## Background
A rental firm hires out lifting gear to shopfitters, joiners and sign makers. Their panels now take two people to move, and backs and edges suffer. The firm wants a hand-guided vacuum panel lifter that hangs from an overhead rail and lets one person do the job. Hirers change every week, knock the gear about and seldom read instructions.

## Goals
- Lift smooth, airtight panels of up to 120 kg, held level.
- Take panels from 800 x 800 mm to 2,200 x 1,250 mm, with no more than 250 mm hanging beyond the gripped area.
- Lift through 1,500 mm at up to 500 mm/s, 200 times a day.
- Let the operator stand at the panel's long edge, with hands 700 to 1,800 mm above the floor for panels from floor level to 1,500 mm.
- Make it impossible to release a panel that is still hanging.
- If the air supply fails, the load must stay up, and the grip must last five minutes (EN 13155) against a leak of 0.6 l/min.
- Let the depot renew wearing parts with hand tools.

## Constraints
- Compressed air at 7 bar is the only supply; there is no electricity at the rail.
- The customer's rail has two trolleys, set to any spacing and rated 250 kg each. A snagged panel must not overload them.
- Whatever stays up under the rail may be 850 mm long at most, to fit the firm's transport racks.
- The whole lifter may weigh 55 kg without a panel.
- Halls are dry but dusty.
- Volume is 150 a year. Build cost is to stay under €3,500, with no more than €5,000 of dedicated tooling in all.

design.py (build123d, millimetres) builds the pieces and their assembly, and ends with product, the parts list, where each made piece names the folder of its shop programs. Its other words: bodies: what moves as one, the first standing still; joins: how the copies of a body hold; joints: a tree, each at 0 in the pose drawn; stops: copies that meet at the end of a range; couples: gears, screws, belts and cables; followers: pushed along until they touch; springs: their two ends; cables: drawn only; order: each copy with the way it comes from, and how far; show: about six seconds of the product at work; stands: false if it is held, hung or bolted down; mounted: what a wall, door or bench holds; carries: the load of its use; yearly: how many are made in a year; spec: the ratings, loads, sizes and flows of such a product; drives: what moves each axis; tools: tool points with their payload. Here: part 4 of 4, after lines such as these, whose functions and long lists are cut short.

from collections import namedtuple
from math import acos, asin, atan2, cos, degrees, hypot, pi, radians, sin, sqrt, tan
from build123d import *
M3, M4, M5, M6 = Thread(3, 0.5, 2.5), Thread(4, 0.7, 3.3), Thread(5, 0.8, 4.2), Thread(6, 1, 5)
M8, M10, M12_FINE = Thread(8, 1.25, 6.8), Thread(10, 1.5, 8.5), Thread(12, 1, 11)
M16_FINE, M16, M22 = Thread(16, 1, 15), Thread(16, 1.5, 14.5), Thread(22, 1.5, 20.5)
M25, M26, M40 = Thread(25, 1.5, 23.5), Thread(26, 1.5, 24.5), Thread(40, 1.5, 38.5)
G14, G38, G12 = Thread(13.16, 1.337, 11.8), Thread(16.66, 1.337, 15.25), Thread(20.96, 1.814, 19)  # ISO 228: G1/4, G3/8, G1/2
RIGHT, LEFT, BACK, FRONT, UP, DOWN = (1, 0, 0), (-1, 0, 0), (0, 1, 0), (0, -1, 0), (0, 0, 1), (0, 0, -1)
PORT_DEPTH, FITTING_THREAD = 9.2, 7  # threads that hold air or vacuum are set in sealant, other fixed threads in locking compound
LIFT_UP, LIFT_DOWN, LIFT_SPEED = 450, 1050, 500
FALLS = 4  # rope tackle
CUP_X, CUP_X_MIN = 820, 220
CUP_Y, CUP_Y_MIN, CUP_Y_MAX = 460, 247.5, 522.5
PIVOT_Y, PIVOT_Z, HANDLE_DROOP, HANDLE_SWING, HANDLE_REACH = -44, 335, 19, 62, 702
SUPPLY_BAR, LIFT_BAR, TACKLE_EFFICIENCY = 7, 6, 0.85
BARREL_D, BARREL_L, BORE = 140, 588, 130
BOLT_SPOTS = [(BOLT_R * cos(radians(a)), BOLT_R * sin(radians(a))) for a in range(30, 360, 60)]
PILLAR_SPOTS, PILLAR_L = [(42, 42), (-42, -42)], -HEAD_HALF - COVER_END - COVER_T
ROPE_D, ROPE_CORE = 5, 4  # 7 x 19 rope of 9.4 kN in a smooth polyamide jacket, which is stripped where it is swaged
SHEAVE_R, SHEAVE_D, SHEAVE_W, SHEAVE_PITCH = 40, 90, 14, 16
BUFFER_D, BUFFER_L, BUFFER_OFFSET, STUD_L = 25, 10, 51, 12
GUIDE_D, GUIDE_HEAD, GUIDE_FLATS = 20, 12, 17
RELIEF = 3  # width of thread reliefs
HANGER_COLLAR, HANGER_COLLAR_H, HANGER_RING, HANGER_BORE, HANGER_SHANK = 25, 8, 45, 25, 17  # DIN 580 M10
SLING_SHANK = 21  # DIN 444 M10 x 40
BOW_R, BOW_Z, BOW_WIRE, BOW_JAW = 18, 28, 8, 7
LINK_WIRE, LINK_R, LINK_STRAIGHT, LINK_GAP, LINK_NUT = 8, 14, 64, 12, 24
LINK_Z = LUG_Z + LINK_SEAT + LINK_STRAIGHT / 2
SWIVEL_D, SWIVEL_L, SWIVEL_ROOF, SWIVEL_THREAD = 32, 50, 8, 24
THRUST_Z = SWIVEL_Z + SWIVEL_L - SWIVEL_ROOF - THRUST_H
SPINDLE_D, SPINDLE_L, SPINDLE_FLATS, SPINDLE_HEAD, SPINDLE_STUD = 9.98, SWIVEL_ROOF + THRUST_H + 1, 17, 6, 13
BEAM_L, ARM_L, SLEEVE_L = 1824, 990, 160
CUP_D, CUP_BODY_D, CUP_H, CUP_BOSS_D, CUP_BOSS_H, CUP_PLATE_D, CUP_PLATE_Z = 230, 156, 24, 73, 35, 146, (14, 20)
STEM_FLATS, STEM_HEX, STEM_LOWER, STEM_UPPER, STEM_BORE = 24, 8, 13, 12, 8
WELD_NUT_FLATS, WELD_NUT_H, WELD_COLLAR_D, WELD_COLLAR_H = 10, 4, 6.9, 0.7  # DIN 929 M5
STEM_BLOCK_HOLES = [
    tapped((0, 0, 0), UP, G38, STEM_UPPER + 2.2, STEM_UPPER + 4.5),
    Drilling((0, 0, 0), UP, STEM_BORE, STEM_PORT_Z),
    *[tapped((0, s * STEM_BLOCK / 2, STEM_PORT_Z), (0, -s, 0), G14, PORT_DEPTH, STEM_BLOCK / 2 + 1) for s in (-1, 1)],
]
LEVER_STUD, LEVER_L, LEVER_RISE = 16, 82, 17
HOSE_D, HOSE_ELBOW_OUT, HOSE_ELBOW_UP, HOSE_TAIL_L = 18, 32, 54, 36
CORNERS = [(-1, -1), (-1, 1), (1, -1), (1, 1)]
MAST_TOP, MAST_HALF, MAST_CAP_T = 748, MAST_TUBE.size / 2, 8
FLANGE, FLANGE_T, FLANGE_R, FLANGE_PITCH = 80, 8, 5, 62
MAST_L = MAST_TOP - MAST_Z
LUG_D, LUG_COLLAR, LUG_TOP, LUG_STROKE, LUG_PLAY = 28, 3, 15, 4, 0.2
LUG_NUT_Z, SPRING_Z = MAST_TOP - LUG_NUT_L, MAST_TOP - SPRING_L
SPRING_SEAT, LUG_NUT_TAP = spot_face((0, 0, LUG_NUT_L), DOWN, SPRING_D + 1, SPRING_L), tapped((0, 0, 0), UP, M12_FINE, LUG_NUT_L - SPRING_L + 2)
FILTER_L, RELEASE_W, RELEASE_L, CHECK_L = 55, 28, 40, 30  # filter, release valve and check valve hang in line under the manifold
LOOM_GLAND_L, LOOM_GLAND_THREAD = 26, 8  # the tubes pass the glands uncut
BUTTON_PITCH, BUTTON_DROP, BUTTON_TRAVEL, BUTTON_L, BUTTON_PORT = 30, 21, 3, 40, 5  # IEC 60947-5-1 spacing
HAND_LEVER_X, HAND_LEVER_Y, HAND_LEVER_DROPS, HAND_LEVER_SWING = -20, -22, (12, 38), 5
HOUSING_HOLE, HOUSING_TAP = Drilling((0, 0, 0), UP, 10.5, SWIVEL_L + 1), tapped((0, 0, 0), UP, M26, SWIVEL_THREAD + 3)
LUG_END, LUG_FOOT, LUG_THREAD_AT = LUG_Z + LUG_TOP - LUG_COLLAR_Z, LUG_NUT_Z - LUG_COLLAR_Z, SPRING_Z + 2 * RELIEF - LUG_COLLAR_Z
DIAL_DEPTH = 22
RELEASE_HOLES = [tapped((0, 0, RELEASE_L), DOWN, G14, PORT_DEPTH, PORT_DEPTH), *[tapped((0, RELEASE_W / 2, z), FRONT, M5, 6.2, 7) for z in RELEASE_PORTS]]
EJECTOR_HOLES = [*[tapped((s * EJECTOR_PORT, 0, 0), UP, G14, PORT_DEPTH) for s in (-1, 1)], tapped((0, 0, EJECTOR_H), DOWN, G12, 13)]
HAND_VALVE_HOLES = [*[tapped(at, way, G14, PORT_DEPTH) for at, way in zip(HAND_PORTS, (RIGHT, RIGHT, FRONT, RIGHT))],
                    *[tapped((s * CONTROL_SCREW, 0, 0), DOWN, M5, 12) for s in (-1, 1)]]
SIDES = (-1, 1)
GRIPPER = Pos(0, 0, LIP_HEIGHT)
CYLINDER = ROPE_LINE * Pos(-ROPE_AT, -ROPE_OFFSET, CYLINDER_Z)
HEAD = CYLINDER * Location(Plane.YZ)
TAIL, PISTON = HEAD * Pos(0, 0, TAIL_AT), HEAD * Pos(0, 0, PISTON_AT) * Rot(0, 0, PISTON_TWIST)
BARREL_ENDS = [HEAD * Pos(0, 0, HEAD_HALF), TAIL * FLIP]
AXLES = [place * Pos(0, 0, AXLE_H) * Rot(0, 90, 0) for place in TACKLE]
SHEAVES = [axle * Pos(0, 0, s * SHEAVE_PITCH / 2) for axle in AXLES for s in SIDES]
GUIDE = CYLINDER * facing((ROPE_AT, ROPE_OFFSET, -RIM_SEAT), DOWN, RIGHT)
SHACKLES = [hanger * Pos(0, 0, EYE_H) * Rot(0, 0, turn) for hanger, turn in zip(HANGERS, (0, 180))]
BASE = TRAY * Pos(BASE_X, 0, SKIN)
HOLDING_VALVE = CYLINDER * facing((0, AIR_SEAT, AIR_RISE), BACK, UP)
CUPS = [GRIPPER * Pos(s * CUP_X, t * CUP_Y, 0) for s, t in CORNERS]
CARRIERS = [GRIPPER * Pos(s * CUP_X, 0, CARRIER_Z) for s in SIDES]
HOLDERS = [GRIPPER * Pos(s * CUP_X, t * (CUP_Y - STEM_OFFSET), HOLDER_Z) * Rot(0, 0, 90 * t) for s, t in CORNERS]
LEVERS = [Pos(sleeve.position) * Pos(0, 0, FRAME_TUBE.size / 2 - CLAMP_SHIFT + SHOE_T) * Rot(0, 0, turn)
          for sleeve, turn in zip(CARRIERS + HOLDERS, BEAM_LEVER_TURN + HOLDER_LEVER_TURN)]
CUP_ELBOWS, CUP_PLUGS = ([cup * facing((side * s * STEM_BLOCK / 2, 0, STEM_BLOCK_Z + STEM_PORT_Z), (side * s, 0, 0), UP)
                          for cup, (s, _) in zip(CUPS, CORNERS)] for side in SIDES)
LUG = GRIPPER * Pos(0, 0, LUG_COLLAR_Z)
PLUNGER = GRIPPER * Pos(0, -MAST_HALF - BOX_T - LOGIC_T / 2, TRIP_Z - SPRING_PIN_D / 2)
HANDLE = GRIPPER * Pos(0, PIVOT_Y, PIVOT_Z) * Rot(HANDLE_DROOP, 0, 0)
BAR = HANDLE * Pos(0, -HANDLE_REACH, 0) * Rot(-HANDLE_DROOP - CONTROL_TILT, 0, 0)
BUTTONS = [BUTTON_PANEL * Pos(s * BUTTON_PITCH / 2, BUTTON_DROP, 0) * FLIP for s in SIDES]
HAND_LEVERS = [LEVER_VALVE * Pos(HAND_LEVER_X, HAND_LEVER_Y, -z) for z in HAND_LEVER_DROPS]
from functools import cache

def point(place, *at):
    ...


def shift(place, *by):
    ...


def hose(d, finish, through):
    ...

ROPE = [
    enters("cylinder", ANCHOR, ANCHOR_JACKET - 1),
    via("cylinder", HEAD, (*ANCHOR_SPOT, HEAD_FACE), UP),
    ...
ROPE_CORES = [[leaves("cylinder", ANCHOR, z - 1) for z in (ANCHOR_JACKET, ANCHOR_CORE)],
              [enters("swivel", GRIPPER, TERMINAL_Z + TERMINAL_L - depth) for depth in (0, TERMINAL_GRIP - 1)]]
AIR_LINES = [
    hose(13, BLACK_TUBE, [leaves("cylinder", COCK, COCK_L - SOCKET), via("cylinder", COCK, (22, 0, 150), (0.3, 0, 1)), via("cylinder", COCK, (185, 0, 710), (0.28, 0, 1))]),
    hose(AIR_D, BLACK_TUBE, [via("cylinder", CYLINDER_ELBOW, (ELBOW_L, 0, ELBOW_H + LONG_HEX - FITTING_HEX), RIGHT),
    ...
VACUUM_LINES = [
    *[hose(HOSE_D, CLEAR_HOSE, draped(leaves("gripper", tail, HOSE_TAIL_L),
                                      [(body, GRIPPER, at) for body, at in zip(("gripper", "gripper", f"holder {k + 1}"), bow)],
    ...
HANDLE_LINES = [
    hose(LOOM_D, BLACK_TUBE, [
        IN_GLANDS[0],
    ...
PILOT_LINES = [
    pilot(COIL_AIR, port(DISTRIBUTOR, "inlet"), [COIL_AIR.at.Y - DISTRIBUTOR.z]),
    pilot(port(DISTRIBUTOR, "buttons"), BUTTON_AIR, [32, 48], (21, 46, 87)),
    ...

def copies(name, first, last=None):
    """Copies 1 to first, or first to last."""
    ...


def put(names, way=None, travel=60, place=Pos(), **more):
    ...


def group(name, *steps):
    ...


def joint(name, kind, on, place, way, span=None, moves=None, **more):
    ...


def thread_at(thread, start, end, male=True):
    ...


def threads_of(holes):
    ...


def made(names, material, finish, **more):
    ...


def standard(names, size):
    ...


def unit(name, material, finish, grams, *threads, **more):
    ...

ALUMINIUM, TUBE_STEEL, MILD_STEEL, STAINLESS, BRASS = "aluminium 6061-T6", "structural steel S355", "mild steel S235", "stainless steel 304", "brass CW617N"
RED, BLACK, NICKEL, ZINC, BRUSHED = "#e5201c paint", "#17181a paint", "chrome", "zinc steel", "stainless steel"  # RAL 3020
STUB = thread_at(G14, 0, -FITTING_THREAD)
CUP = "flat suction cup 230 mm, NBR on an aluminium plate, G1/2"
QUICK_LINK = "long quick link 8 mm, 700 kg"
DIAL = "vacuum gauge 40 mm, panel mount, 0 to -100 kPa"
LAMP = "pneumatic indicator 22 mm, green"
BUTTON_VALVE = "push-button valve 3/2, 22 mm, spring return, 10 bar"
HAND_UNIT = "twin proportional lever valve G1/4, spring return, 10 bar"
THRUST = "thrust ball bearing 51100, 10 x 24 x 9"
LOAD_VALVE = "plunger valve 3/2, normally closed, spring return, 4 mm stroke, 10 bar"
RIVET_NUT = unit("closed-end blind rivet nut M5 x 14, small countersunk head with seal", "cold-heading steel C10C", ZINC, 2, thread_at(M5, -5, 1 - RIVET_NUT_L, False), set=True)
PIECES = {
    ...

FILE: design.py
    **made("Sheave axle", "alloy steel 42CrMo4", "steel"),
    **made("Clamp shoe", "wear steel 450 HB", "blackened steel"),
    **made("Sheave spacer", "free-cutting steel 11SMnPb30", "steel"),
    **made("Saddle, Valve tray, Valve lid, Supply pipe, Box cover, Button panel, Button shell, Pressure plate", STAINLESS, BRUSHED),
    **made("Swivel spindle", STAINLESS, BRUSHED, threads=[thread_at(M8, SPINDLE_L + RELIEF, SPINDLE_L + SPINDLE_STUD)]),
    **made("Ejector cover", STAINLESS, "#4b4a48 paint"),
    **made("Cross pin, Pivot pin", "stainless steel 420", BRUSHED),
    **made("Swivel housing", "steel C45", "blackened steel", threads=threads_of([HOUSING_TAP])),
    **made("Swivel eye", "steel C45", ZINC, threads=[thread_at(M26, RELIEF, SWIVEL_THREAD)]),
    **made("Main beam, Cross arm, Beam sleeve, Holder sleeve, Mast, Top bracket, Handle arm, Bar sleeve, Pivot boss", TUBE_STEEL, RED),
    **made("Beam flange, Mast flange, Mast cap, Lever pad, Clamp block, Stop pad", TUBE_STEEL, RED),
    **made("Lifting lug", "steel C45", ZINC, threads=[thread_at(M12_FINE, LUG_THREAD_AT - RELIEF, LUG_FOOT)]),
    **made("Lug nut", "steel C45", ZINC, threads=threads_of([LUG_NUT_TAP])),
    **made("Lug spring", "spring steel", "blackened steel"),
    **made("End cap, Ejector plate, Box back, Box lid, Hinge fork", MILD_STEEL, RED),
    **made("Stem block", TUBE_STEEL, RED, threads=threads_of(STEM_BLOCK_HOLES)),
    **made("Cup stem", "free-cutting steel 11SMnPb30", ZINC,
           threads=[thread_at(G12, -RELIEF, -STEM_LOWER), thread_at(G38, STEM_HEX + RELIEF, STEM_HEX + STEM_UPPER)]),
    **standard("Cap screw, Block screw", "ISO4762 M6x40"),
    **standard("Fork screw", "ISO4762 M6x45"),
    **standard("Flange bolt", "ISO4762 M8x16"),
    **standard("Sling nut", "ISO4035 M10"),
    **standard("Valve screw, Logic screw", "ISO4762 M4x30"),
    **standard("Ejector screw", "ISO4762 M5x45"),
    **standard("Beam stop screw", "ISO4762 M5x12"),
    **standard("Holder stop screw", "ISO4762 M5x10"),
    **standard("Head cover screw, Base screw", "ISO7380 M5x10"),
    **standard("Handlebar screw", "ISO7380 M4x10"),
    **standard("Box cover screw", "ISO7380 M4x6"),
    **standard("Lid screw, Stay screw, Ejector cover screw", "ISO7380 M4x8"),
    **standard("Manifold screw", "ISO4762 M6x12"),
    **standard("Box screw", "ISO7380 M5x12"),
    **standard("Chin screw", "ISO7380 M3x6"),
    **standard("Pin screw", "ISO7380 M8x12"),
    **standard("Button box screw", "ISO7380 M5x30"),
    **standard("Lever valve screw", "ISO7380 M5x35"),
    **standard("Gallery plug", "ISO4026 M10x10"),
    **standard("Lid nut, Box nut, Ejector cover nut", "CLINCH M4"),
    **standard("Button box nut, Ejector nut", "CLINCH M5"),
    **standard("Chin nut", "CLINCH M3"),
    **standard("Cap O-ring", "ORING 125x3"),
    **standard("Bearing inner ring, Bearing outer ring", "BEARING 6203"),
    "Thrust shaft race": unit(THRUST, "bearing steel 100Cr6", "steel", 10),
    "Thrust housing race": unit(THRUST, "bearing steel 100Cr6", "steel", 10),
    "Beam rivet nut": RIVET_NUT,
    "Mast rivet nut": RIVET_NUT,
    "Weld nut": unit("hexagon weld nut DIN 929 M5", MILD_STEEL, RED, 2, thread_at(M5, 0, WELD_NUT_H, False)),
    "Retaining ring": unit("spiral retaining ring (circlip) 140 x 2.5", "spring steel", "blackened steel", 39, flexible=True),
    "Circlip": unit("circlip DIN 471 17 x 1", "spring steel", "blackened steel", 1, flexible=True),
    "Lock pin": unit("slotted spring pin ISO 8752 4 x 30", "spring steel", "blackened steel", 1.8),
    "Flange pin": unit("slotted spring pin ISO 8752 5 x 14", "spring steel", "blackened steel", 1.3),
    "Trip pin": unit("slotted spring pin ISO 8752 5 x 50", "spring steel", "blackened steel", 4.6),
    "Disc spring": unit("disc spring DIN 2093 A25, 25 x 12.2 x 1.5", "spring steel", "blackened steel", 4.4),
    "Friction washer": unit("friction washer 33 x 12.5 x 2, moulded lining", "phenolic laminate", "#4a4038 plastic", 2.5),
    "Piston seal": unit("pneumatic piston lip seal 130 x 116 x 8", "rubber NBR", "black rubber", 17),
    "Guide band": unit("split PTFE guide band 130 x 127 x 8", "PTFE", "#6b5a48 plastic", 10, flexible=True),
    "Rope seal": unit("rod lip seal 5 x 10 x 4", "TPU", "#2d6fb5 plastic", 0.3),
    "Buffer": unit("polyurethane buffer 25 x 10, 90 Shore A, on a steel base with M6 stud", "TPU", "black rubber", 15, thread_at(M6, 0, -STUD_L)),
    "Rope anchor": unit("swaged terminal M10 for jacketed 4/5 mm rope, closed end, jacket potted airtight in epoxy, with sealing washer", STAINLESS, BRUSHED, 32, thread_at(M10, 0, -12)),
    "Rope terminal": unit("swageless cone terminal for 4 mm wire rope, M8 female, 12 kN", STAINLESS, BRUSHED, 32, thread_at(M8, 0, SPINDLE_STUD + 2, False)),
    "Cover pillar": unit("hexagon spacer M5, male-female", BRASS, NICKEL, 20, thread_at(M5, 0, -8), thread_at(M5, PILLAR_L, PILLAR_L - 12, False)),
    "Flow limiter": unit("two-way breather throttle G1/4 with filter, 10 bar", BRASS, NICKEL, 80, STUB),
    "Sling eye": unit("eye bolt DIN 444 M10 x 40, 8.8", "steel C45", ZINC, 36, thread_at(M10, 8, -SLING_SHANK)),
    "Safety wire": unit("endless safety wire rope 5 mm with ferrule", STAINLESS, ZINC, 60),
    "Hanger eye": unit("lifting eye bolt DIN 580 M10, 230 kg", "steel C45", "blackened steel", 100, thread_at(M10, 0, -HANGER_SHANK)),
    "Shackle": unit("bow shackle 8 mm, 750 kg", "steel C45", ZINC, 70, thread_at(M10, (-BOW_JAW, 0, 0), (-BOW_JAW - BOW_WIRE, 0, 0), False)),
    "Shackle pin": unit("shackle screw pin M10", "steel C45", ZINC, 28, thread_at(M10, -2 * BOW_JAW - BOW_WIRE + 2, -2 * (BOW_JAW + BOW_WIRE) - 2)),
    "Chain": unit("suspension chain of nine latched hooks, 500 kg", "steel C45", ZINC, 650),
    "Barrel strap": unit("worm-drive hose clip 140-160 x 12", STAINLESS, BRUSHED, 50, flexible=True),
    "Fill valve": unit("air-piloted proportional valve 2/2, normally closed, sub-base, 10 bar, 900 l/min, for filling", ALUMINIUM, "aluminium", 130),
    "Vent valve": unit("air-piloted proportional valve 2/2, normally closed, sub-base, 10 bar, 900 l/min", ALUMINIUM, "aluminium", 130),
    "Pressure regulator": unit("relieving pressure regulator, sub-base, 10 bar, locked at 6 bar", ALUMINIUM, "aluminium", 95),
    "Holding valve": unit("pilot-operated check valve, G1/4 banjo for 8 mm tube, 10 bar", BRASS, NICKEL, 110, STUB),
    "Vent silencer": unit("adjustable exhaust throttle G1/4 with sintered silencer and lock nut", BRASS, "brass", 22, STUB),
    "Lever silencer": unit("sintered silencer G1/4", BRASS, "brass", 18, STUB),
    "Inlet elbow": unit("compression elbow G1/4 for 12 mm pipe", BRASS, NICKEL, 55, STUB),
    "Shut-off valve": unit("lockable mini ball valve, 12 mm compression end, 10 bar", BRASS, NICKEL, 105),
    "Cylinder elbow": unit("long push-in swivel elbow G1/4 for 8 mm tube", BRASS, NICKEL, 55, STUB),
    "Suction elbow": unit("push-in swivel elbow G1/4 for 10 mm tube", BRASS, NICKEL, 45, STUB),
    "Push-in fitting": unit("push-in fitting G1/4 for 8 mm tube", BRASS, NICKEL, 26, STUB),
    "Suction fitting": unit("push-in fitting G1/4 for 10 mm tube", BRASS, NICKEL, 26, STUB),
    "Sense fitting": unit("push-in fitting M5 for 4 mm tube", BRASS, NICKEL, 5, thread_at(M5, 0, -5)),
    "Bulkhead elbow": unit("push-in bulkhead elbow M16 x 1 for 8 mm tube", BRASS, NICKEL, 55, thread_at(M16_FINE, 0, -14)),
    "Bulkhead nut": unit("bulkhead nut M16 x 1", BRASS, NICKEL, 4, thread_at(M16_FINE, 0, 4, False)),
    "Quick link": unit(QUICK_LINK, "steel C45", ZINC, 80),
    "Link nut": unit(QUICK_LINK, "steel C45", ZINC, 16),
    "Clamp lever": unit("adjustable clamp lever M10 x 16, 80 mm", "zinc", "black plastic", 120, thread_at(M10, LEVER_STUD, 0)),
    "Cup plate": unit(CUP, ALUMINIUM, "aluminium", 420, thread_at(G12, CUP_BOSS_H, CUP_PLATE_Z[0], False)),
    "Suction cup": unit(CUP, "rubber NBR", "black rubber", 300),
    "Hose elbow": unit("elbow G1/4 with 12 mm hose tail and worm-drive clip", BRASS, NICKEL, 90, STUB),
    "Hose tail": unit("hose tail G1/4 x 12 with worm-drive clip", BRASS, NICKEL, 40, STUB),
    "Port plug": unit("blanking plug G1/4", BRASS, NICKEL, 12, STUB),
    "Vacuum filter": unit("in-line vacuum filter G1/4, 50 micron", "PC", "clear", 55, STUB, thread_at(G14, FILTER_L, FILTER_L - PORT_DEPTH, False)),
    "Check valve": unit("vacuum check valve G1/4", BRASS, NICKEL, 60, STUB, thread_at(G14, CHECK_L, CHECK_L - PORT_DEPTH, False)),
    "Ejector": unit("multi-stage vacuum ejector, 4 to 7 bar, -90 kPa, 360 l/min", ALUMINIUM, BLACK, 420, *threads_of(EJECTOR_HOLES)),
    "Ejector silencer": unit("free-flow silencer G1/2", "PP", "black plastic", 50, thread_at(G12, 0, -10)),
    "Grommet": unit("grommet for a 9 mm hole", "rubber EPDM", "black rubber", 0.5),
    "Air distributor": unit("push-in distributor block, 5 ports, 10 bar", "PBT-GF30", "dark grey plastic", 55),
    "Release valve": unit("air-piloted vacuum valve 3/2, G1/4, 9 mm bore, spring return", ALUMINIUM, "aluminium", 75, STUB, *threads_of(RELEASE_HOLES)),
    "Up gate": unit("air-piloted valve 3/2, normally closed, for 8 mm tube, 10 bar", "PBT-GF30", "dark grey plastic", 75),
    "Vacuum-sensing valve": unit("vacuum-operated valve 3/2, normally closed, set to -70 kPa, 10 bar", ALUMINIUM, "aluminium", 95),
    "Shuttle valve": unit("shuttle (OR) valve, 10 bar", "PBT-GF30", "dark grey plastic", 55),
    "Load-sensing valve": unit(LOAD_VALVE, "PBT-GF30", "dark grey plastic", 70),
    "Load-sensing plunger": unit(LOAD_VALVE, STAINLESS, BRUSHED, 10),
    "Memory valve": unit("double-piloted memory valve 5/2, 10 bar", ALUMINIUM, "aluminium", 95),
    "Loom gland": unit("cable gland M25 x 1.5 for 9 to 14 mm", "PA6", "black plastic", 14, thread_at(M25, 0, -LOOM_GLAND_THREAD)),
    "Lever gland": unit("cable gland M25 x 1.5 for 13 to 18 mm", "PA6", "black plastic", 12, thread_at(M25, 0, -LOOM_GLAND_THREAD)),
    "Gland nut": unit("lock nut M25 x 1.5", "PA6", "black plastic", 1.5, thread_at(M25, 0, 5, False)),
    "Panel nut": unit("slotted ring nut M22 x 1.5", "PA6", "black plastic", 1, thread_at(M22, 0, 5, False)),
    "Indicator": unit(LAMP, "PA6", "black plastic", 18, thread_at(M22, 0, -DIAL_DEPTH)),
    "Indicator lens": unit(LAMP, "PC", "#2fd08a plastic", 3),
    "Gauge": unit(DIAL, STAINLESS, NICKEL, 70, thread_at(M40, 0, -DIAL_DEPTH)),
    "Gauge dial": unit(DIAL, ALUMINIUM, "white paint", 3),
    "Gauge nut": unit("panel nut M40 x 1.5", "PA6", "black plastic", 3, thread_at(M40, 0, 5, False)),
    "Hinge bush": unit("wrapped dry bush 12 x 14 x 15, PTFE-lined", "phosphor bronze", "bronze", 5),
    "Bar bush": unit("flanged polymer bush 25 x 28 x 21", "acetal (POM)", "#efe8d4 plastic", 4),
    "Cable tie": unit("cable tie 5 x 200", "PA6", "black plastic", 1, flexible=True),
    "Upper coil tie": unit("cable tie 5 x 140", "PA6", "black plastic", 0.8, flexible=True),
    "Lower coil tie": unit("cable tie 5 x 250", "PA6", "black plastic", 1.4, flexible=True),
    "Grip": unit("handlebar grip for 25 mm tube", "TPE", "#4a4d50 plastic", 85),
    "Button valve": unit(BUTTON_VALVE, "PA6-GF30", "black plastic", 35, thread_at(M22, 0, -BUTTON_L)),
    "Release button": unit(BUTTON_VALVE, "PA6", "#e8384a plastic", 3),
    "Grip button": unit(BUTTON_VALVE, "PA6", "#1fb59a plastic", 3),
    "Lever valve": unit(HAND_UNIT, "acetal (POM)", "black plastic", 300, *threads_of(HAND_VALVE_HOLES)),
    "Up lever": unit(HAND_UNIT, ALUMINIUM, "#14604a paint", 16),
    "Down lever": unit(HAND_UNIT, ALUMINIUM, "#e8384a paint", 16),
    "Board": unit("framed white board 2210 x 1290", "steel DC01", "white paint", 21500, prop=True),
    "Board frame": unit("framed white board 2210 x 1290", "aluminium 6063-T6", "aluminium", 3300, prop=True),
}


def tackle_steps(k):
    """One axle with its two sheaves, built aside."""
    axle, a, b = AXLES[k - 1], 2 * k - 1, 2 * k
    sheaves = [group(f"sheave {n}", put(f"Sheave-{n}"), put([f"Bearing inner ring-{n}", f"Bearing outer ring-{n}"], UP, 20, axle)) for n in (a, b)]
    stack = [f"Axle block-{a}", f"Sheave spacer-{3 * k - 2}", f"@sheave {a}", f"Sheave spacer-{3 * k - 1}", f"@sheave {b}", f"Sheave spacer-{3 * k}",
             f"Axle block-{b}", f"Circlip-{b}"]
    return [*sheaves, group(f"tackle {k}", put(f"Sheave axle-{k}"), put(f"Circlip-{a}", DOWN, 10, axle), *[put(name, UP, 70, axle) for name in stack])]


def shoe_step(k, sleeve):
    """In through the sleeve's end and up into its seat, where grease holds it until the tube is under it."""
    return put(f"Clamp shoe-{k}", path=[[0, 0, -15], shift(sleeve, SLEEVE_L, 0, 0)])


def holder_steps(k):
    s, t = CORNERS[k - 1]
    return [
        group(f"holder {k}", put(f"Holder sleeve-{k}"), put(f"Lever pad-{k + 2}", UP), put(f"Stem block-{k}", DOWN), put(f"Weld nut-{k}", DOWN),
              shoe_step(k + 2, HOLDERS[k - 1]), put(f"Cup stem-{k}", DOWN),
              put(f"Port plug-{k}", (s, 0, 0)), put(f"Hose elbow-{k}", (-s, 0, 0)), put([f"Cup plate-{k}", f"Suction cup-{k}"], DOWN)),
        put(f"@holder {k}", (0, t, 0), 200), put(f"Clamp lever-{k + 2}", UP), put(f"Holder stop screw-{k}", DOWN, 12),
    ]


def chain_steps(k):
    place = SHACKLES[k - 1]
    return [group(f"chain {k}", put(f"Shackle-{k}"), put(f"Chain-{k}", along=f"Shackle-{k}")), put(f"@chain {k}", UP),
            put(f"Shackle pin-{k}", path=[shift(place, 35, 0, 0), shift(place, 0, 100, 0)])]


def hook_on(name, end):
    """In through the quick link's gap, with its nut run back, then along its side and round its bend."""
    return put(name, turn={"at": point(GRIPPER, 0, 0, LINK_Z + end * LINK_STRAIGHT / 2), "axis": BACK, "angle": 90 * end},
               path=[[0, 0, -end * LINK_STRAIGHT / 2], [0, -300, 0]], aside={"Link nut-1": [0, 0, -end * (LINK_NUT + LINK_GAP) / 2]})


def cap_screw_steps(k):
    end = BARREL_ENDS[k]
    return [put(f"Cap screw-{n}", path=[shift(end, 0, 0, 45), shift(end, x, y, 0)]) for n, (x, y) in enumerate(BOLT_SPOTS, 6 * k + 1)]


# The rope comes with its anchor swaged on. Its plain end is reeved between head and piston before they enter the barrel, and is clamped in the terminal last.
# Weldments are painted before their bought parts go on, and tubes are pushed in before the covers. These steps aren't listed
ORDER = [
    *tackle_steps(1), *tackle_steps(2),
    group("guide", put("Rope guide-1"), put("Rope seal-1", UP, 10)),
    group("head", put("Head plate-1"), put("@tackle 1", UP, 60, HEAD), put(copies("Block screw", 4), UP, 90, HEAD), put(copies("Stop rod", 2), UP, 60, HEAD),
          put(copies("Buffer", 2), UP, 20, HEAD), put("Cap O-ring-1", UP, 150, HEAD), put("Rope anchor-1", DOWN, 20, HEAD), put("@guide", DOWN, 30)),
    group("piston", put("Piston-1"), put("@tackle 2", DOWN, 60, HEAD), put(copies("Block screw", 5, 8), DOWN, 90, HEAD), put("Piston seal-1", UP, 40, HEAD),
          put(copies("Guide band", 2), in_place="opened")),
    group("tail", put("Tail cap-1"), put(copies("Buffer", 3, 6), DOWN, 20, HEAD), put("Cap O-ring-2", DOWN, 30, HEAD), put("Flow limiter-1", UP, 20, HEAD)),
    put("Barrel-1"),
    put("Flange ring-1", DOWN, 40, HEAD), put("Retaining ring-1", DOWN, 30, HEAD), put("Flange ring-2", UP, 40, HEAD), put("Retaining ring-2", UP, 30, HEAD),
    put("@piston", DOWN, 480, HEAD), put("@head", DOWN, 170, HEAD), *cap_screw_steps(0),
    put("@tail", UP, 40, HEAD), *cap_screw_steps(1),
    put(copies("Cover pillar", 2), DOWN, 20, HEAD), put("Head cover-1", DOWN, 60, HEAD), put(copies("Head cover screw", 2), DOWN, 20, HEAD),
    group("sub-base", put("Sub-base-1"), put(copies("Gallery plug", 3), FRONT, 15, BASE), put(copies("Gallery plug", 4, 5), BACK, 15, BASE),
          put("Sense fitting-5", UP, 10), put(["Fill valve-1", "Vent valve-1", "Pressure regulator-1"], UP), put(copies("Valve screw", 6), UP),
          put("Vent silencer-1", RIGHT, 15, BASE)),

    group("valve box", put("Valve tray-1"), put("Saddle-1", DOWN), put("Lid nut-1", BACK, 10, BASE), put("Lid nut-2", FRONT, 10, BASE), put("Grommet-2", BACK, 10, BASE),
          put("@sub-base", UP, 70), put(copies("Base screw", 3), DOWN, 20), put([*copies("Push-in fitting", 3), "Inlet elbow-1"], DOWN, 20),
          put("Cylinder elbow-1", BACK, 20, BASE), put("Pipe stay-1", DOWN, 20), put(copies("Stay screw", 2), UP), put("Supply pipe-1", RIGHT, 100, BASE),
          put("Shut-off valve-1", UP, 20), put("Valve lid-1", UP, 20), put("Lid screw-1", FRONT, 15, BASE), put("Lid screw-2", BACK, 15, BASE)),
    put("@valve box", UP), put("Upper coil tie-1", in_place="tied"), put(copies("Barrel strap", 2), in_place="opened"), put("Holding valve-1", BACK, 20, BASE),
    group("sling eye", put("Sling eye-1"), put("Sling nut-1", BACK, 30, BASE)), put("@sling eye", FRONT, 25, BASE),
    put("Safety wire-1", in_place="threaded"), put(copies("Hanger eye", 2), UP, 25),
    *chain_steps(1), *chain_steps(2),
    group("swivel", put("Swivel spindle-1"), put(["Thrust shaft race-1", "Thrust housing race-1"], UP), put("Swivel housing-1", UP, 110),
          put("Rope terminal-1", UP, 20), put("Swivel eye-1", DOWN, 30), put("Lock pin-1", RIGHT, 35)),
    group("manifold", put("Vacuum manifold-1"), put(["Hose tail-1", "Hose tail-2", "Sense fitting-1"], LEFT, 15), put(["Hose tail-3", "Hose tail-4"], RIGHT, 15),
          put("Vacuum filter-1", DOWN, 15), put("Release valve-1", DOWN, 15), put(copies("Sense fitting", 2, 3), FRONT, 10), put("Check valve-1", DOWN, 15),
          put("Suction elbow-1", DOWN, 15)),
    group("ejector", put("Ejector-1"), put("Ejector silencer-1", UP, 15), put(["Suction fitting-1", "Push-in fitting-4"], DOWN, 15)),
    group("lug nut", put("Lug nut-1"), put("Lug spring-1", UP, 40)),
    group("mast", put("Mast-1"), put("Mast flange-1", DOWN), put("Mast cap-1", UP), put("Top bracket-1", BACK), put("Ejector plate-1", BACK),
          put("@lug nut", DOWN, MAST_L + 2 * FLANGE_T), put("Lifting lug-1", UP, 70), put("Trip pin-1", FRONT, 40),
          put(copies("Ejector cover nut", 3), RIGHT, 10), put(copies("Ejector cover nut", 4, 6), LEFT, 10), put(copies("Ejector nut", 2), BACK, 10),
          put(copies("Mast rivet nut", 2), FRONT, 18)),
    group("control box", put("Box back-1"), put(copies("Box nut", 3), RIGHT, 10), put(copies("Box nut", 4, 6), LEFT, 10), put(copies("Box nut", 7, 18), BACK, 10),
          put("Box lid-1", UP), put("Grommet-1", FRONT, 10), put(copies("Bulkhead elbow", 3), UP, 20), put(copies("Bulkhead nut", 3), DOWN, 20),
          put([*copies("Loom gland", 2), "Lever gland-1"], UP, 12), put(copies("Gland nut", 3), DOWN, 12), put(["Load-sensing valve-1", "Load-sensing plunger-1"], FRONT),
          put(["Air distributor-1", "Vacuum-sensing valve-1", "Shuttle valve-1", "Up gate-1", "Memory valve-1"], FRONT), put(copies("Logic screw", 12), FRONT),
          put("Lower coil tie-1", in_place="tied")),
    group("front cover", put("Box cover-1"), put(["Indicator-1", "Indicator lens-1"], FRONT, 30), put(["Gauge-1", "Gauge dial-1"], FRONT, 30),
          put(["Panel nut-1", "Gauge nut-1"], BACK, 30)),
    group("button shell", put("Button shell-1"), put(copies("Chin nut", 2), (0, 1, 1), 8, BAR)),
    group("button box", put("Button panel-1"), put(copies("Button box nut", 2), DOWN, 8, BAR),
          put(["Button valve-1", "Release button-1"], FRONT, 50, BAR), put("Panel nut-2", BACK, 80, BAR),
          put(["Button valve-2", "Grip button-1"], FRONT, 50, BAR), put("Panel nut-3", BACK, 80, BAR),
          put("@button shell", BACK, 80, BAR), put(copies("Chin screw", 2), (0, -1, -1), 10, BAR)),
    group("lever valve", put(["Lever valve-1", "Up lever-1", "Down lever-1"]), put(["Push-in fitting-5", "Push-in fitting-6", "Lever silencer-1"], LEFT, 15),
          put("Push-in fitting-7", BACK, 15, BAR)),
    group("handle", put("Handle arm-1"), put("Pivot boss-1", BACK, 30, HANDLE), put("Bar sleeve-1", FRONT, 30, HANDLE), put("Stop pad-1", DOWN, 10, HANDLE),
          put("Hinge bush-1", LEFT, 20), put("Hinge bush-2", RIGHT, 20),
          put("Bar bush-1", LEFT, 25), put("Bar bush-2", RIGHT, 25), put("Handlebar-1", RIGHT, 350), put(copies("Handlebar screw", 2), DOWN, 15, BAR),
          put("@button box", DOWN, 30, BAR), put(copies("Button box screw", 2), UP, 40, BAR), put("@lever valve", DOWN, 30, BAR), put(copies("Lever valve screw", 2), UP, 40, BAR),
          put("Grip-1", LEFT, 140), put("Grip-2", RIGHT, 140)),
    *[group(f"arm {k}", put(f"Cross arm-{k}"), put(f"End cap-{2 * k + 1}", FRONT), put(f"End cap-{2 * k + 2}", BACK), put(f"Beam sleeve-{k}", UP),
            put(f"Lever pad-{k}", UP), shoe_step(k, CARRIERS[k - 1])) for k in (1, 2)],
    *[holder_steps(k)[0] for k in range(1, 5)],
    group("pivot", put("Pivot pin-1"), put("Pin screw-2", RIGHT, 15)),
    group("gripper", put("Main beam-1"), put("End cap-1", LEFT), put("End cap-2", RIGHT), put("Beam flange-1", UP), put(copies("Beam rivet nut", 4), DOWN, 18),
          put(["Sense fitting-4", *copies("Flange pin", 2)], UP, 15), put("@mast", UP), put(copies("Flange bolt", 4), UP, 35),
          put("@arm 1", LEFT, 200), put("@arm 2", RIGHT, 200), put(copies("Clamp lever", 2), UP), put(copies("Beam stop screw", 4), DOWN, 15),
          *[step for k in range(1, 5) for step in holder_steps(k)[1:]],
          put("@ejector", DOWN, 280), put(copies("Ejector screw", 2), FRONT, 50), put("@manifold", DOWN, 60), put(copies("Manifold screw", 2), UP, 45),
          put("Ejector cover-1", LEFT), put("Ejector cover-2", RIGHT),
          put(copies("Ejector cover screw", 3), LEFT, 10), put(copies("Ejector cover screw", 4, 6), RIGHT, 10),
          put("@control box", FRONT), put(copies("Box screw", 2), FRONT, 20), put("@front cover", path=[[0, 0, -12], [0, -120, 0]]),
          put(copies("Box cover screw", 3), LEFT, 10), put(copies("Box cover screw", 4, 6), RIGHT, 10),
          put("Hinge fork-1", FRONT), put(copies("Clamp block", 2), BACK, 30), put(copies("Fork screw", 4), BACK, 50),
          put("@handle", FRONT, 100, HANDLE), put(copies("Friction washer", 2), FRONT, 80), put(copies("Pressure plate", 2), FRONT, 80),
          put(copies("Disc spring", 3)[::2], FRONT, 80), put("Disc spring-2", FRONT, 80), put("@pivot", RIGHT, 95), put(copies("Cross pin", 2), RIGHT, 95),
          put(copies("Pin screw", 6)[::2], LEFT, 15), put(copies("Pin screw", 6)[3::2], RIGHT, 15), put(copies("Cable tie", 2), in_place="tied")),
    group("hung gripper", put("Quick link-1"), put("Link nut-1", along="Quick link-1"), hook_on("@swivel", 1), hook_on("@gripper", -1)),
    put("@hung gripper", DOWN, 250),
    put(["Board-1", "Board frame-1"], DOWN, 80),
]

WELDS = [
    ("Beam flange-1", "Main beam-1"), ("Mast flange-1", "Mast-1"), ("Mast cap-1", "Mast-1"), ("Stop pad-1", "Handle arm-1"),
    ("Top bracket-1", "Mast-1"), ("Ejector plate-1", "Top bracket-1"), ("Pivot boss-1", "Handle arm-1"), ("Bar sleeve-1", "Handle arm-1"),
    *zip(copies("End cap", 6), ["Main beam-1"] * 2 + ["Cross arm-1"] * 2 + ["Cross arm-2"] * 2),
    *zip(copies("Beam sleeve", 2), copies("Cross arm", 2)),
    *zip(copies("Lever pad", 6), copies("Beam sleeve", 2) + copies("Holder sleeve", 4)),
    *zip(copies("Stem block", 4), copies("Holder sleeve", 4)),  # MAG fillets
    ("Box lid-1", "Box back-1"),  # TIG
    ("Saddle-1", "Valve tray-1"), *zip(copies("Weld nut", 4), copies("Holder sleeve", 4)),  # spot and projection welds
]
SEATED = [
    ("Lid nut", 2, "Valve tray-1", "press"), ("Button box nut", 2, "Button panel-1", "press"), ("Box nut", 18, "Box back-1", "press"),
    ("Ejector cover nut", 6, "Ejector plate-1", "press"), ("Ejector nut", 2, "Ejector plate-1", "press"),
    ("Chin nut", 2, "Button shell-1", "press"), ("Flange pin", 2, "Beam flange-1", "press"), ("Trip pin", 1, "Lug nut-1", "press"),
    ("Hinge bush", 2, "Pivot boss-1", "press"), ("Bar bush", 2, "Bar sleeve-1", "press"), ("Grip", 2, "Handlebar-1", "press"),
    ("Beam rivet nut", 4, "Main beam-1", "stake"), ("Mast rivet nut", 2, "Mast-1", "stake"),
]
SLIDES = ["left arm", "right arm", *[f"holder {k}" for k in range(1, 5)]]
SLIDE_TUBES = ["Main beam-1"] * 2 + ["Cross arm-1"] * 2 + ["Cross arm-2"] * 2
SHEAVE_SPEEDS = [("return sheave", "cylinder", 2), ("exit sheave", "cylinder", 4), ("first sheave", "piston", 1), ("second sheave", "piston", 3)]
PISTON_FORCE = LIFT_BAR / 10 * pi * BORE ** 2 / 4
PAYLOAD_KG, HOIST_KG, HAND_FORCE = 120, 150, 250


def setting(k, on, place, way, span):
    """A sleeve that slides once its lever is eased by half a turn."""
    return [joint(SLIDES[k], "slide", on, Pos(place.position), way, span, after={f"{SLIDES[k]} lever": 180}, holds_by=[f"Clamp shoe-{k + 1}", SLIDE_TUBES[k]]),
            joint(f"{SLIDES[k]} lever", "screw", SLIDES[k], LEVERS[k], UP, [0, 180], pitch=M10.pitch)]  # nothing stops it from being screwed right out


def hoist(paid_out):
    """The piston's stroke for this much rope, and the idle sheaves that the rope turns."""
    return {"piston": -paid_out / FALLS, **{name: round(-degrees(paid_out * share / FALLS / SHEAVE_R)) for name, _, share in SHEAVE_SPEEDS}}


product = {
    "name": "Vacuum panel lifter, 120 kg",
    "yearly": 150,
    "pieces": PIECES,
    "bodies": {
        "cylinder": ["Barrel-1"],
        "piston": ["Piston-1", "Piston seal-1", *copies("Guide band", 2), *copies("Axle block", 3, 4), *copies("Block screw", 5, 8), "Sheave axle-2",
                   *copies("Bearing inner ring", 3, 4), *copies("Sheave spacer", 4, 6), *copies("Circlip", 3, 4)],
        **{name: [f"Sheave-{k}", f"Bearing outer ring-{k}"] for k, (name, _, _) in enumerate(SHEAVE_SPEEDS, 1)},
        "swivel": ["Swivel spindle-1", "Rope terminal-1", "Thrust shaft race-1"],
        "lug": ["Lifting lug-1", "Lug nut-1", "Trip pin-1", "Quick link-1", "Link nut-1", "Swivel eye-1", "Swivel housing-1", "Lock pin-1", "Thrust housing race-1"],
        "gripper": [copy for name, count in {
            "Main beam": 1, "End cap": 2, "Beam stop screw": 4, "Beam flange": 1, "Mast flange": 1, "Flange bolt": 4, "Flange pin": 2, "Mast": 1, "Mast cap": 1,
            "Lug spring": 1, "Top bracket": 1, "Ejector plate": 1, "Ejector cover": 2, "Ejector cover screw": 6, "Vacuum manifold": 1, "Manifold screw": 2,
            "Hose tail": 4, "Sense fitting": 4, "Vacuum filter": 1, "Release valve": 1, "Check valve": 1, "Suction elbow": 1, "Suction fitting": 1,
            "Ejector": 1, "Ejector silencer": 1, "Ejector screw": 2, "Box back": 1, "Box lid": 1, "Box cover": 1, "Box screw": 2, "Box cover screw": 6,
            "Grommet": 1, "Air distributor": 1, "Load-sensing valve": 1, "Vacuum-sensing valve": 1, "Shuttle valve": 1, "Up gate": 1, "Memory valve": 1,
            "Logic screw": 12, "Bulkhead elbow": 3, "Bulkhead nut": 3, "Lower coil tie": 1, "Loom gland": 2, "Lever gland": 1, "Gland nut": 3, "Indicator": 1,
            "Indicator lens": 1, "Panel nut": 1, "Gauge": 1, "Gauge dial": 1, "Gauge nut": 1, "Hinge fork": 1, "Clamp block": 2,
            "Beam rivet nut": 4, "Mast rivet nut": 2, "Ejector cover nut": 6, "Ejector nut": 2, "Box nut": 18, "Fork screw": 4, "Pivot pin": 1, "Cross pin": 2, "Pin screw": 6,
            "Disc spring": 3, "Pressure plate": 2, "Friction washer": 2}.items() for copy in copies(name, count)] + ["Push-in fitting-4"],
        "plunger": ["Load-sensing plunger-1"],
        "handle": [copy for name, count in {
            "Handle arm": 1, "Stop pad": 1, "Pivot boss": 1, "Hinge bush": 2, "Cable tie": 2, "Bar sleeve": 1, "Bar bush": 2, "Handlebar": 1, "Handlebar screw": 2,
            "Grip": 2, "Button panel": 1, "Button shell": 1, "Chin nut": 2, "Chin screw": 2, "Button box nut": 2, "Button box screw": 2, "Button valve": 2,
            "Lever valve": 1, "Lever silencer": 1, "Lever valve screw": 2}.items() for copy in copies(name, count)] + copies("Push-in fitting", 5, 7) + copies("Panel nut", 2, 3),
        **{SLIDES[k - 1]: [f"Cross arm-{k}", f"Beam sleeve-{k}", f"Lever pad-{k}", f"Clamp shoe-{k}", *copies("End cap", 2 * k + 1, 2 * k + 2)] for k in (1, 2)},
        **{f"holder {k}": [f"Lever pad-{k + 2}", f"Clamp shoe-{k + 2}", *[f"{name}-{k}" for name in (
            "Holder sleeve", "Weld nut", "Holder stop screw", "Stem block", "Cup stem", "Cup plate", "Suction cup", "Hose elbow", "Port plug")]] for k in range(1, 5)},
        **{f"{slide} lever": [f"Clamp lever-{k}"] for k, slide in enumerate(SLIDES, 1)},
        "release button": ["Release button-1"], "grip button": ["Grip button-1"], "up lever": ["Up lever-1"], "down lever": ["Down lever-1"],
        "board": ["Board-1", "Board frame-1"],
    },
    "joins": [
        *[[a, b, "weld"] for a, b in WELDS],
        *[[f"Bearing outer ring-{k}", f"Sheave-{k}", "press"] for k in range(1, 5)],
        ["Rope seal-1", "Rope guide-1", "press"], ["Lock pin-1", "Swivel eye-1", "press"],
        *[[copy, seat, how] for name, count, seat, how in SEATED for copy in copies(name, count)],
        ["Supply pipe-1", "Inlet elbow-1", "crimp"], ["Shut-off valve-1", "Supply pipe-1", "crimp"],  # compression rings under union nuts
        *[[f"Barrel strap-{k}", held, "clamp"] for k in (1, 2) for held in ("Barrel-1", "Saddle-1")],
        *[[f"Circlip-{k}", f"Sheave axle-{(k + 1) // 2}", "snap"] for k in range(1, 5)],  # opened with pliers, it springs into its groove and grips it
        *[[f"Cable tie-{k}", "Handle arm-1", "tie"] for k in (1, 2)], ["Upper coil tie-1", "Barrel strap-1", "tie"], ["Lower coil tie-1", "Box lid-1", "tie"],
        *[[f"{a}-{k}", f"{b}-{k}", "linked"] for k in (1, 2) for a, b in (("Chain", "Shackle"), ("Shackle pin", "Hanger eye"))],
        ["Safety wire-1", "Sling eye-1", "linked"], ["Quick link-1", "Swivel eye-1", "linked"], ["Quick link-1", "Lifting lug-1", "linked"],
    ],
    "joints": [
        joint("lift", "cord", "cylinder", GUIDE * Pos(0, 0, GUIDE_HEAD), UP, [-LIFT_UP, LIFT_DOWN], "swivel"),
        joint("piston", "slide", "cylinder", PISTON, UP, [-LIFT_DOWN / FALLS, LIFT_UP / FALLS]),
        *[joint(name, "hinge", on, place, UP) for (name, on, _), place in zip(SHEAVE_SPEEDS, SHEAVES)],
        joint("yaw", "hinge", "swivel", GRIPPER * Pos(0, 0, THRUST_Z), UP, [-180, 180], "lug"),  # only the twisting coil limits it
        joint("set down", "slide", "lug", LUG, UP, [0, LUG_STROKE], "gripper", holds_by="load"),
        joint("plunger", "slide", "gripper", PLUNGER, DOWN, [0, LUG_STROKE]),
        joint("handle", "hinge", "gripper", HANDLE, LEFT, [0, HANDLE_SWING], holds_by=["Friction washer-1", "Pivot boss-1"]),
        *[j for k, s in enumerate(SIDES) for j in setting(k, "gripper", CARRIERS[k], (s, 0, 0), [CUP_X_MIN - CUP_X, 0])],
        *[j for k, (s, t) in enumerate(CORNERS) for j in setting(k + 2, SLIDES[s > 0], HOLDERS[k], (0, t, 0), [CUP_Y_MIN - CUP_Y, CUP_Y_MAX - CUP_Y])],
        # Buttons and valve levers return by the springs inside their valves.
        *[joint(name, "slide", "handle", place, DOWN, [0, BUTTON_TRAVEL], holds_by="hand") for name, place in zip(("release button", "grip button"), BUTTONS)],
        *[joint(name, "hinge", "handle", place, UP, [0, HAND_LEVER_SWING], holds_by="hand") for name, place in zip(("up lever", "down lever"), HAND_LEVERS)],
        joint("board", "slide", "holder 1", CUPS[0], DOWN, [0, 400], loose=True),  # vacuum holds it on all four cups
    ],
    "stops": [
        {"joint": "piston", "at": -LIFT_DOWN / FALLS, "between": ["Piston-1", "Buffer-1"]},
        {"joint": "piston", "at": LIFT_UP / FALLS, "between": ["Piston-1", "Buffer-3"]},
        {"joint": "set down", "at": 0, "between": ["Mast cap-1", "Lug nut-1"]},
        {"joint": "set down", "at": LUG_STROKE, "between": ["Mast cap-1", "Lifting lug-1"]},
        {"joint": "handle", "at": 0, "between": ["Stop pad-1", "Cross pin-1"]},
        {"joint": "handle", "at": HANDLE_SWING, "between": ["Handle arm-1", "Cross pin-2"]},
        *[{"joint": SLIDES[k], "at": at, "between": [f"Beam sleeve-{k + 1}", f"Beam stop screw-{2 * k + n}"]}
          for k in (0, 1) for n, at in ((1, 0), (2, CUP_X_MIN - CUP_X))],
        *[{"joint": f"holder {k}", "at": end - CUP_Y, "between": [f"Holder stop screw-{k}", SLIDE_TUBES[k + 1]]} for k in range(1, 5) for end in (CUP_Y_MIN, CUP_Y_MAX)],
    ],
    "couples": [{"follows": "lift", "drive": "piston", "ratio": -FALLS, "cable": True}],  # a tackle of four falls on ball-bearing sheaves
    "followers": [{"joint": "plunger", "between": ["Load-sensing plunger-1", "Trip pin-1"], "toward": -1}],
    "springs": [{"copy": "Lug spring-1", "from": ["lug", point(GRIPPER, 0, 0, SPRING_Z)], "to": ["gripper", point(GRIPPER, 0, 0, MAST_TOP)]}],
    "drives": [{"joint": "piston", "by": ["Barrel-1", "Piston-1"], "rated": round(PISTON_FORCE * TACKLE_EFFICIENCY), "peak": round(PISTON_FORCE),
                "speed": LIFT_SPEED / FALLS}],  # 1690 N on the rope against 1500 N of gripper and load; air only lifts, and weight lowers
    "tools": [{"on": "Main beam-1", "at": point(GRIPPER, 0, 0, 0), "payload_kg": PAYLOAD_KG}],
    # Air is the only supply: 7 bar, up to 800 l/min, from the site's hose through the shut-off valve to the sub-base. There are no electrics.
    # The coil's three tubes are the up pilot, the supply and the down pilot. Every valve needs pressure to open, so a cut tube or a lost supply stops the load.
    # Lift: the up lever's pilot air passes the up gate and opens the fill valve. The regulator behind it limits the rope's pull to 1990 N,
    # and the holding valve, screwed into the head plate, traps the air in the barrel.
    # Lower: the down lever's pilot air opens the holding valve and the vent valve, whose throttle sets the speed. Both levers exhaust freely when let go.
    # Grip: the green button sets the memory valve, which feeds the ejector; it draws from the cups through manifold, filter, release valve and check valve.
    # At -70 kPa the cups hold 5350 N, and the vacuum-sensing valve shows green and opens the up gate through the shuttle valve.
    # Reserve: the beam joins between release valve and check valve and stays evacuated. With cups and hoses it makes 4.3 litres,
    # which hold 120 kg from -90 kPa for five minutes against a leak of 0.6 l/min.
    # Release: the red button's signal passes the load-sensing valve only while the rope pulls less than 210 N, at any place in the stroke.
    # It resets the memory valve, whose second output holds the cups open to the air by the release valve, and opens the up gate.
    "cables": [hose(ROPE_D, ZINC, ROPE), *[hose(ROPE_CORE, ZINC, core) for core in ROPE_CORES], *AIR_LINES, *VACUUM_LINES, *HANDLE_LINES, *PILOT_LINES],
    "order": ORDER,
    "show": [
        {"move": {"grip button": BUTTON_TRAVEL, "handle": 20}, "seconds": 0.6},
        {"move": {**hoist(-350), "grip button": 0, "up lever": HAND_LEVER_SWING, "handle": 0}, "seconds": 1.2},
        {"move": {"yaw": 75, "up lever": 0}, "seconds": 1.2},
        {"move": {**hoist(450), "down lever": HAND_LEVER_SWING, "handle": 55}, "seconds": 1.8},
        {"move": {**hoist(450 + LUG_STROKE), "set down": LUG_STROKE, "down lever": 0, "release button": BUTTON_TRAVEL}, "seconds": 0.3},
        {"move": {**hoist(150), "set down": 0, "board": 300, "release button": 0, "handle": 30, **{f"{slide} lever": 180 for slide in SLIDES}}, "seconds": 0.9},
        {"move": {slide: -350 if "arm" in slide else -150 for slide in SLIDES}, "seconds": 1.2},
    ],
    "carries": [{"on": copies("Cup plate", 4), "newtons": round(PAYLOAD_KG * 9.81)}],
    "stands": False,
    "mounted": copies("Chain", 2),
    "spec": {
        "grams": 47000,
        "loads": [{"in": "Barrel-1", "bar": SUPPLY_BAR}, {"joint": "handle", "newtons": HAND_FORCE}],
        "work": [{"drive": "piston", "by": "fluid", "out": "lift", "travel": LIFT_UP + LIFT_DOWN, "newtons": round(HOIST_KG * 9.81), "rated": round(PISTON_FORCE)}],
        "flows": [
            {"of": "air", "bar": LIFT_BAR, "in": point(HOLDING_VALVE, 0, 0, -12), "out": point(CYLINDER, 200, 0, 0), "bore": 7},
            {"of": "air", "bar": -0.6, "in": point(CUPS[0], 0, 0, 10), "out": point(CUP_ELBOWS[0], HOSE_ELBOW_UP - 14, 0, HOSE_ELBOW_OUT), "bore": 7},
        ],
    },
}
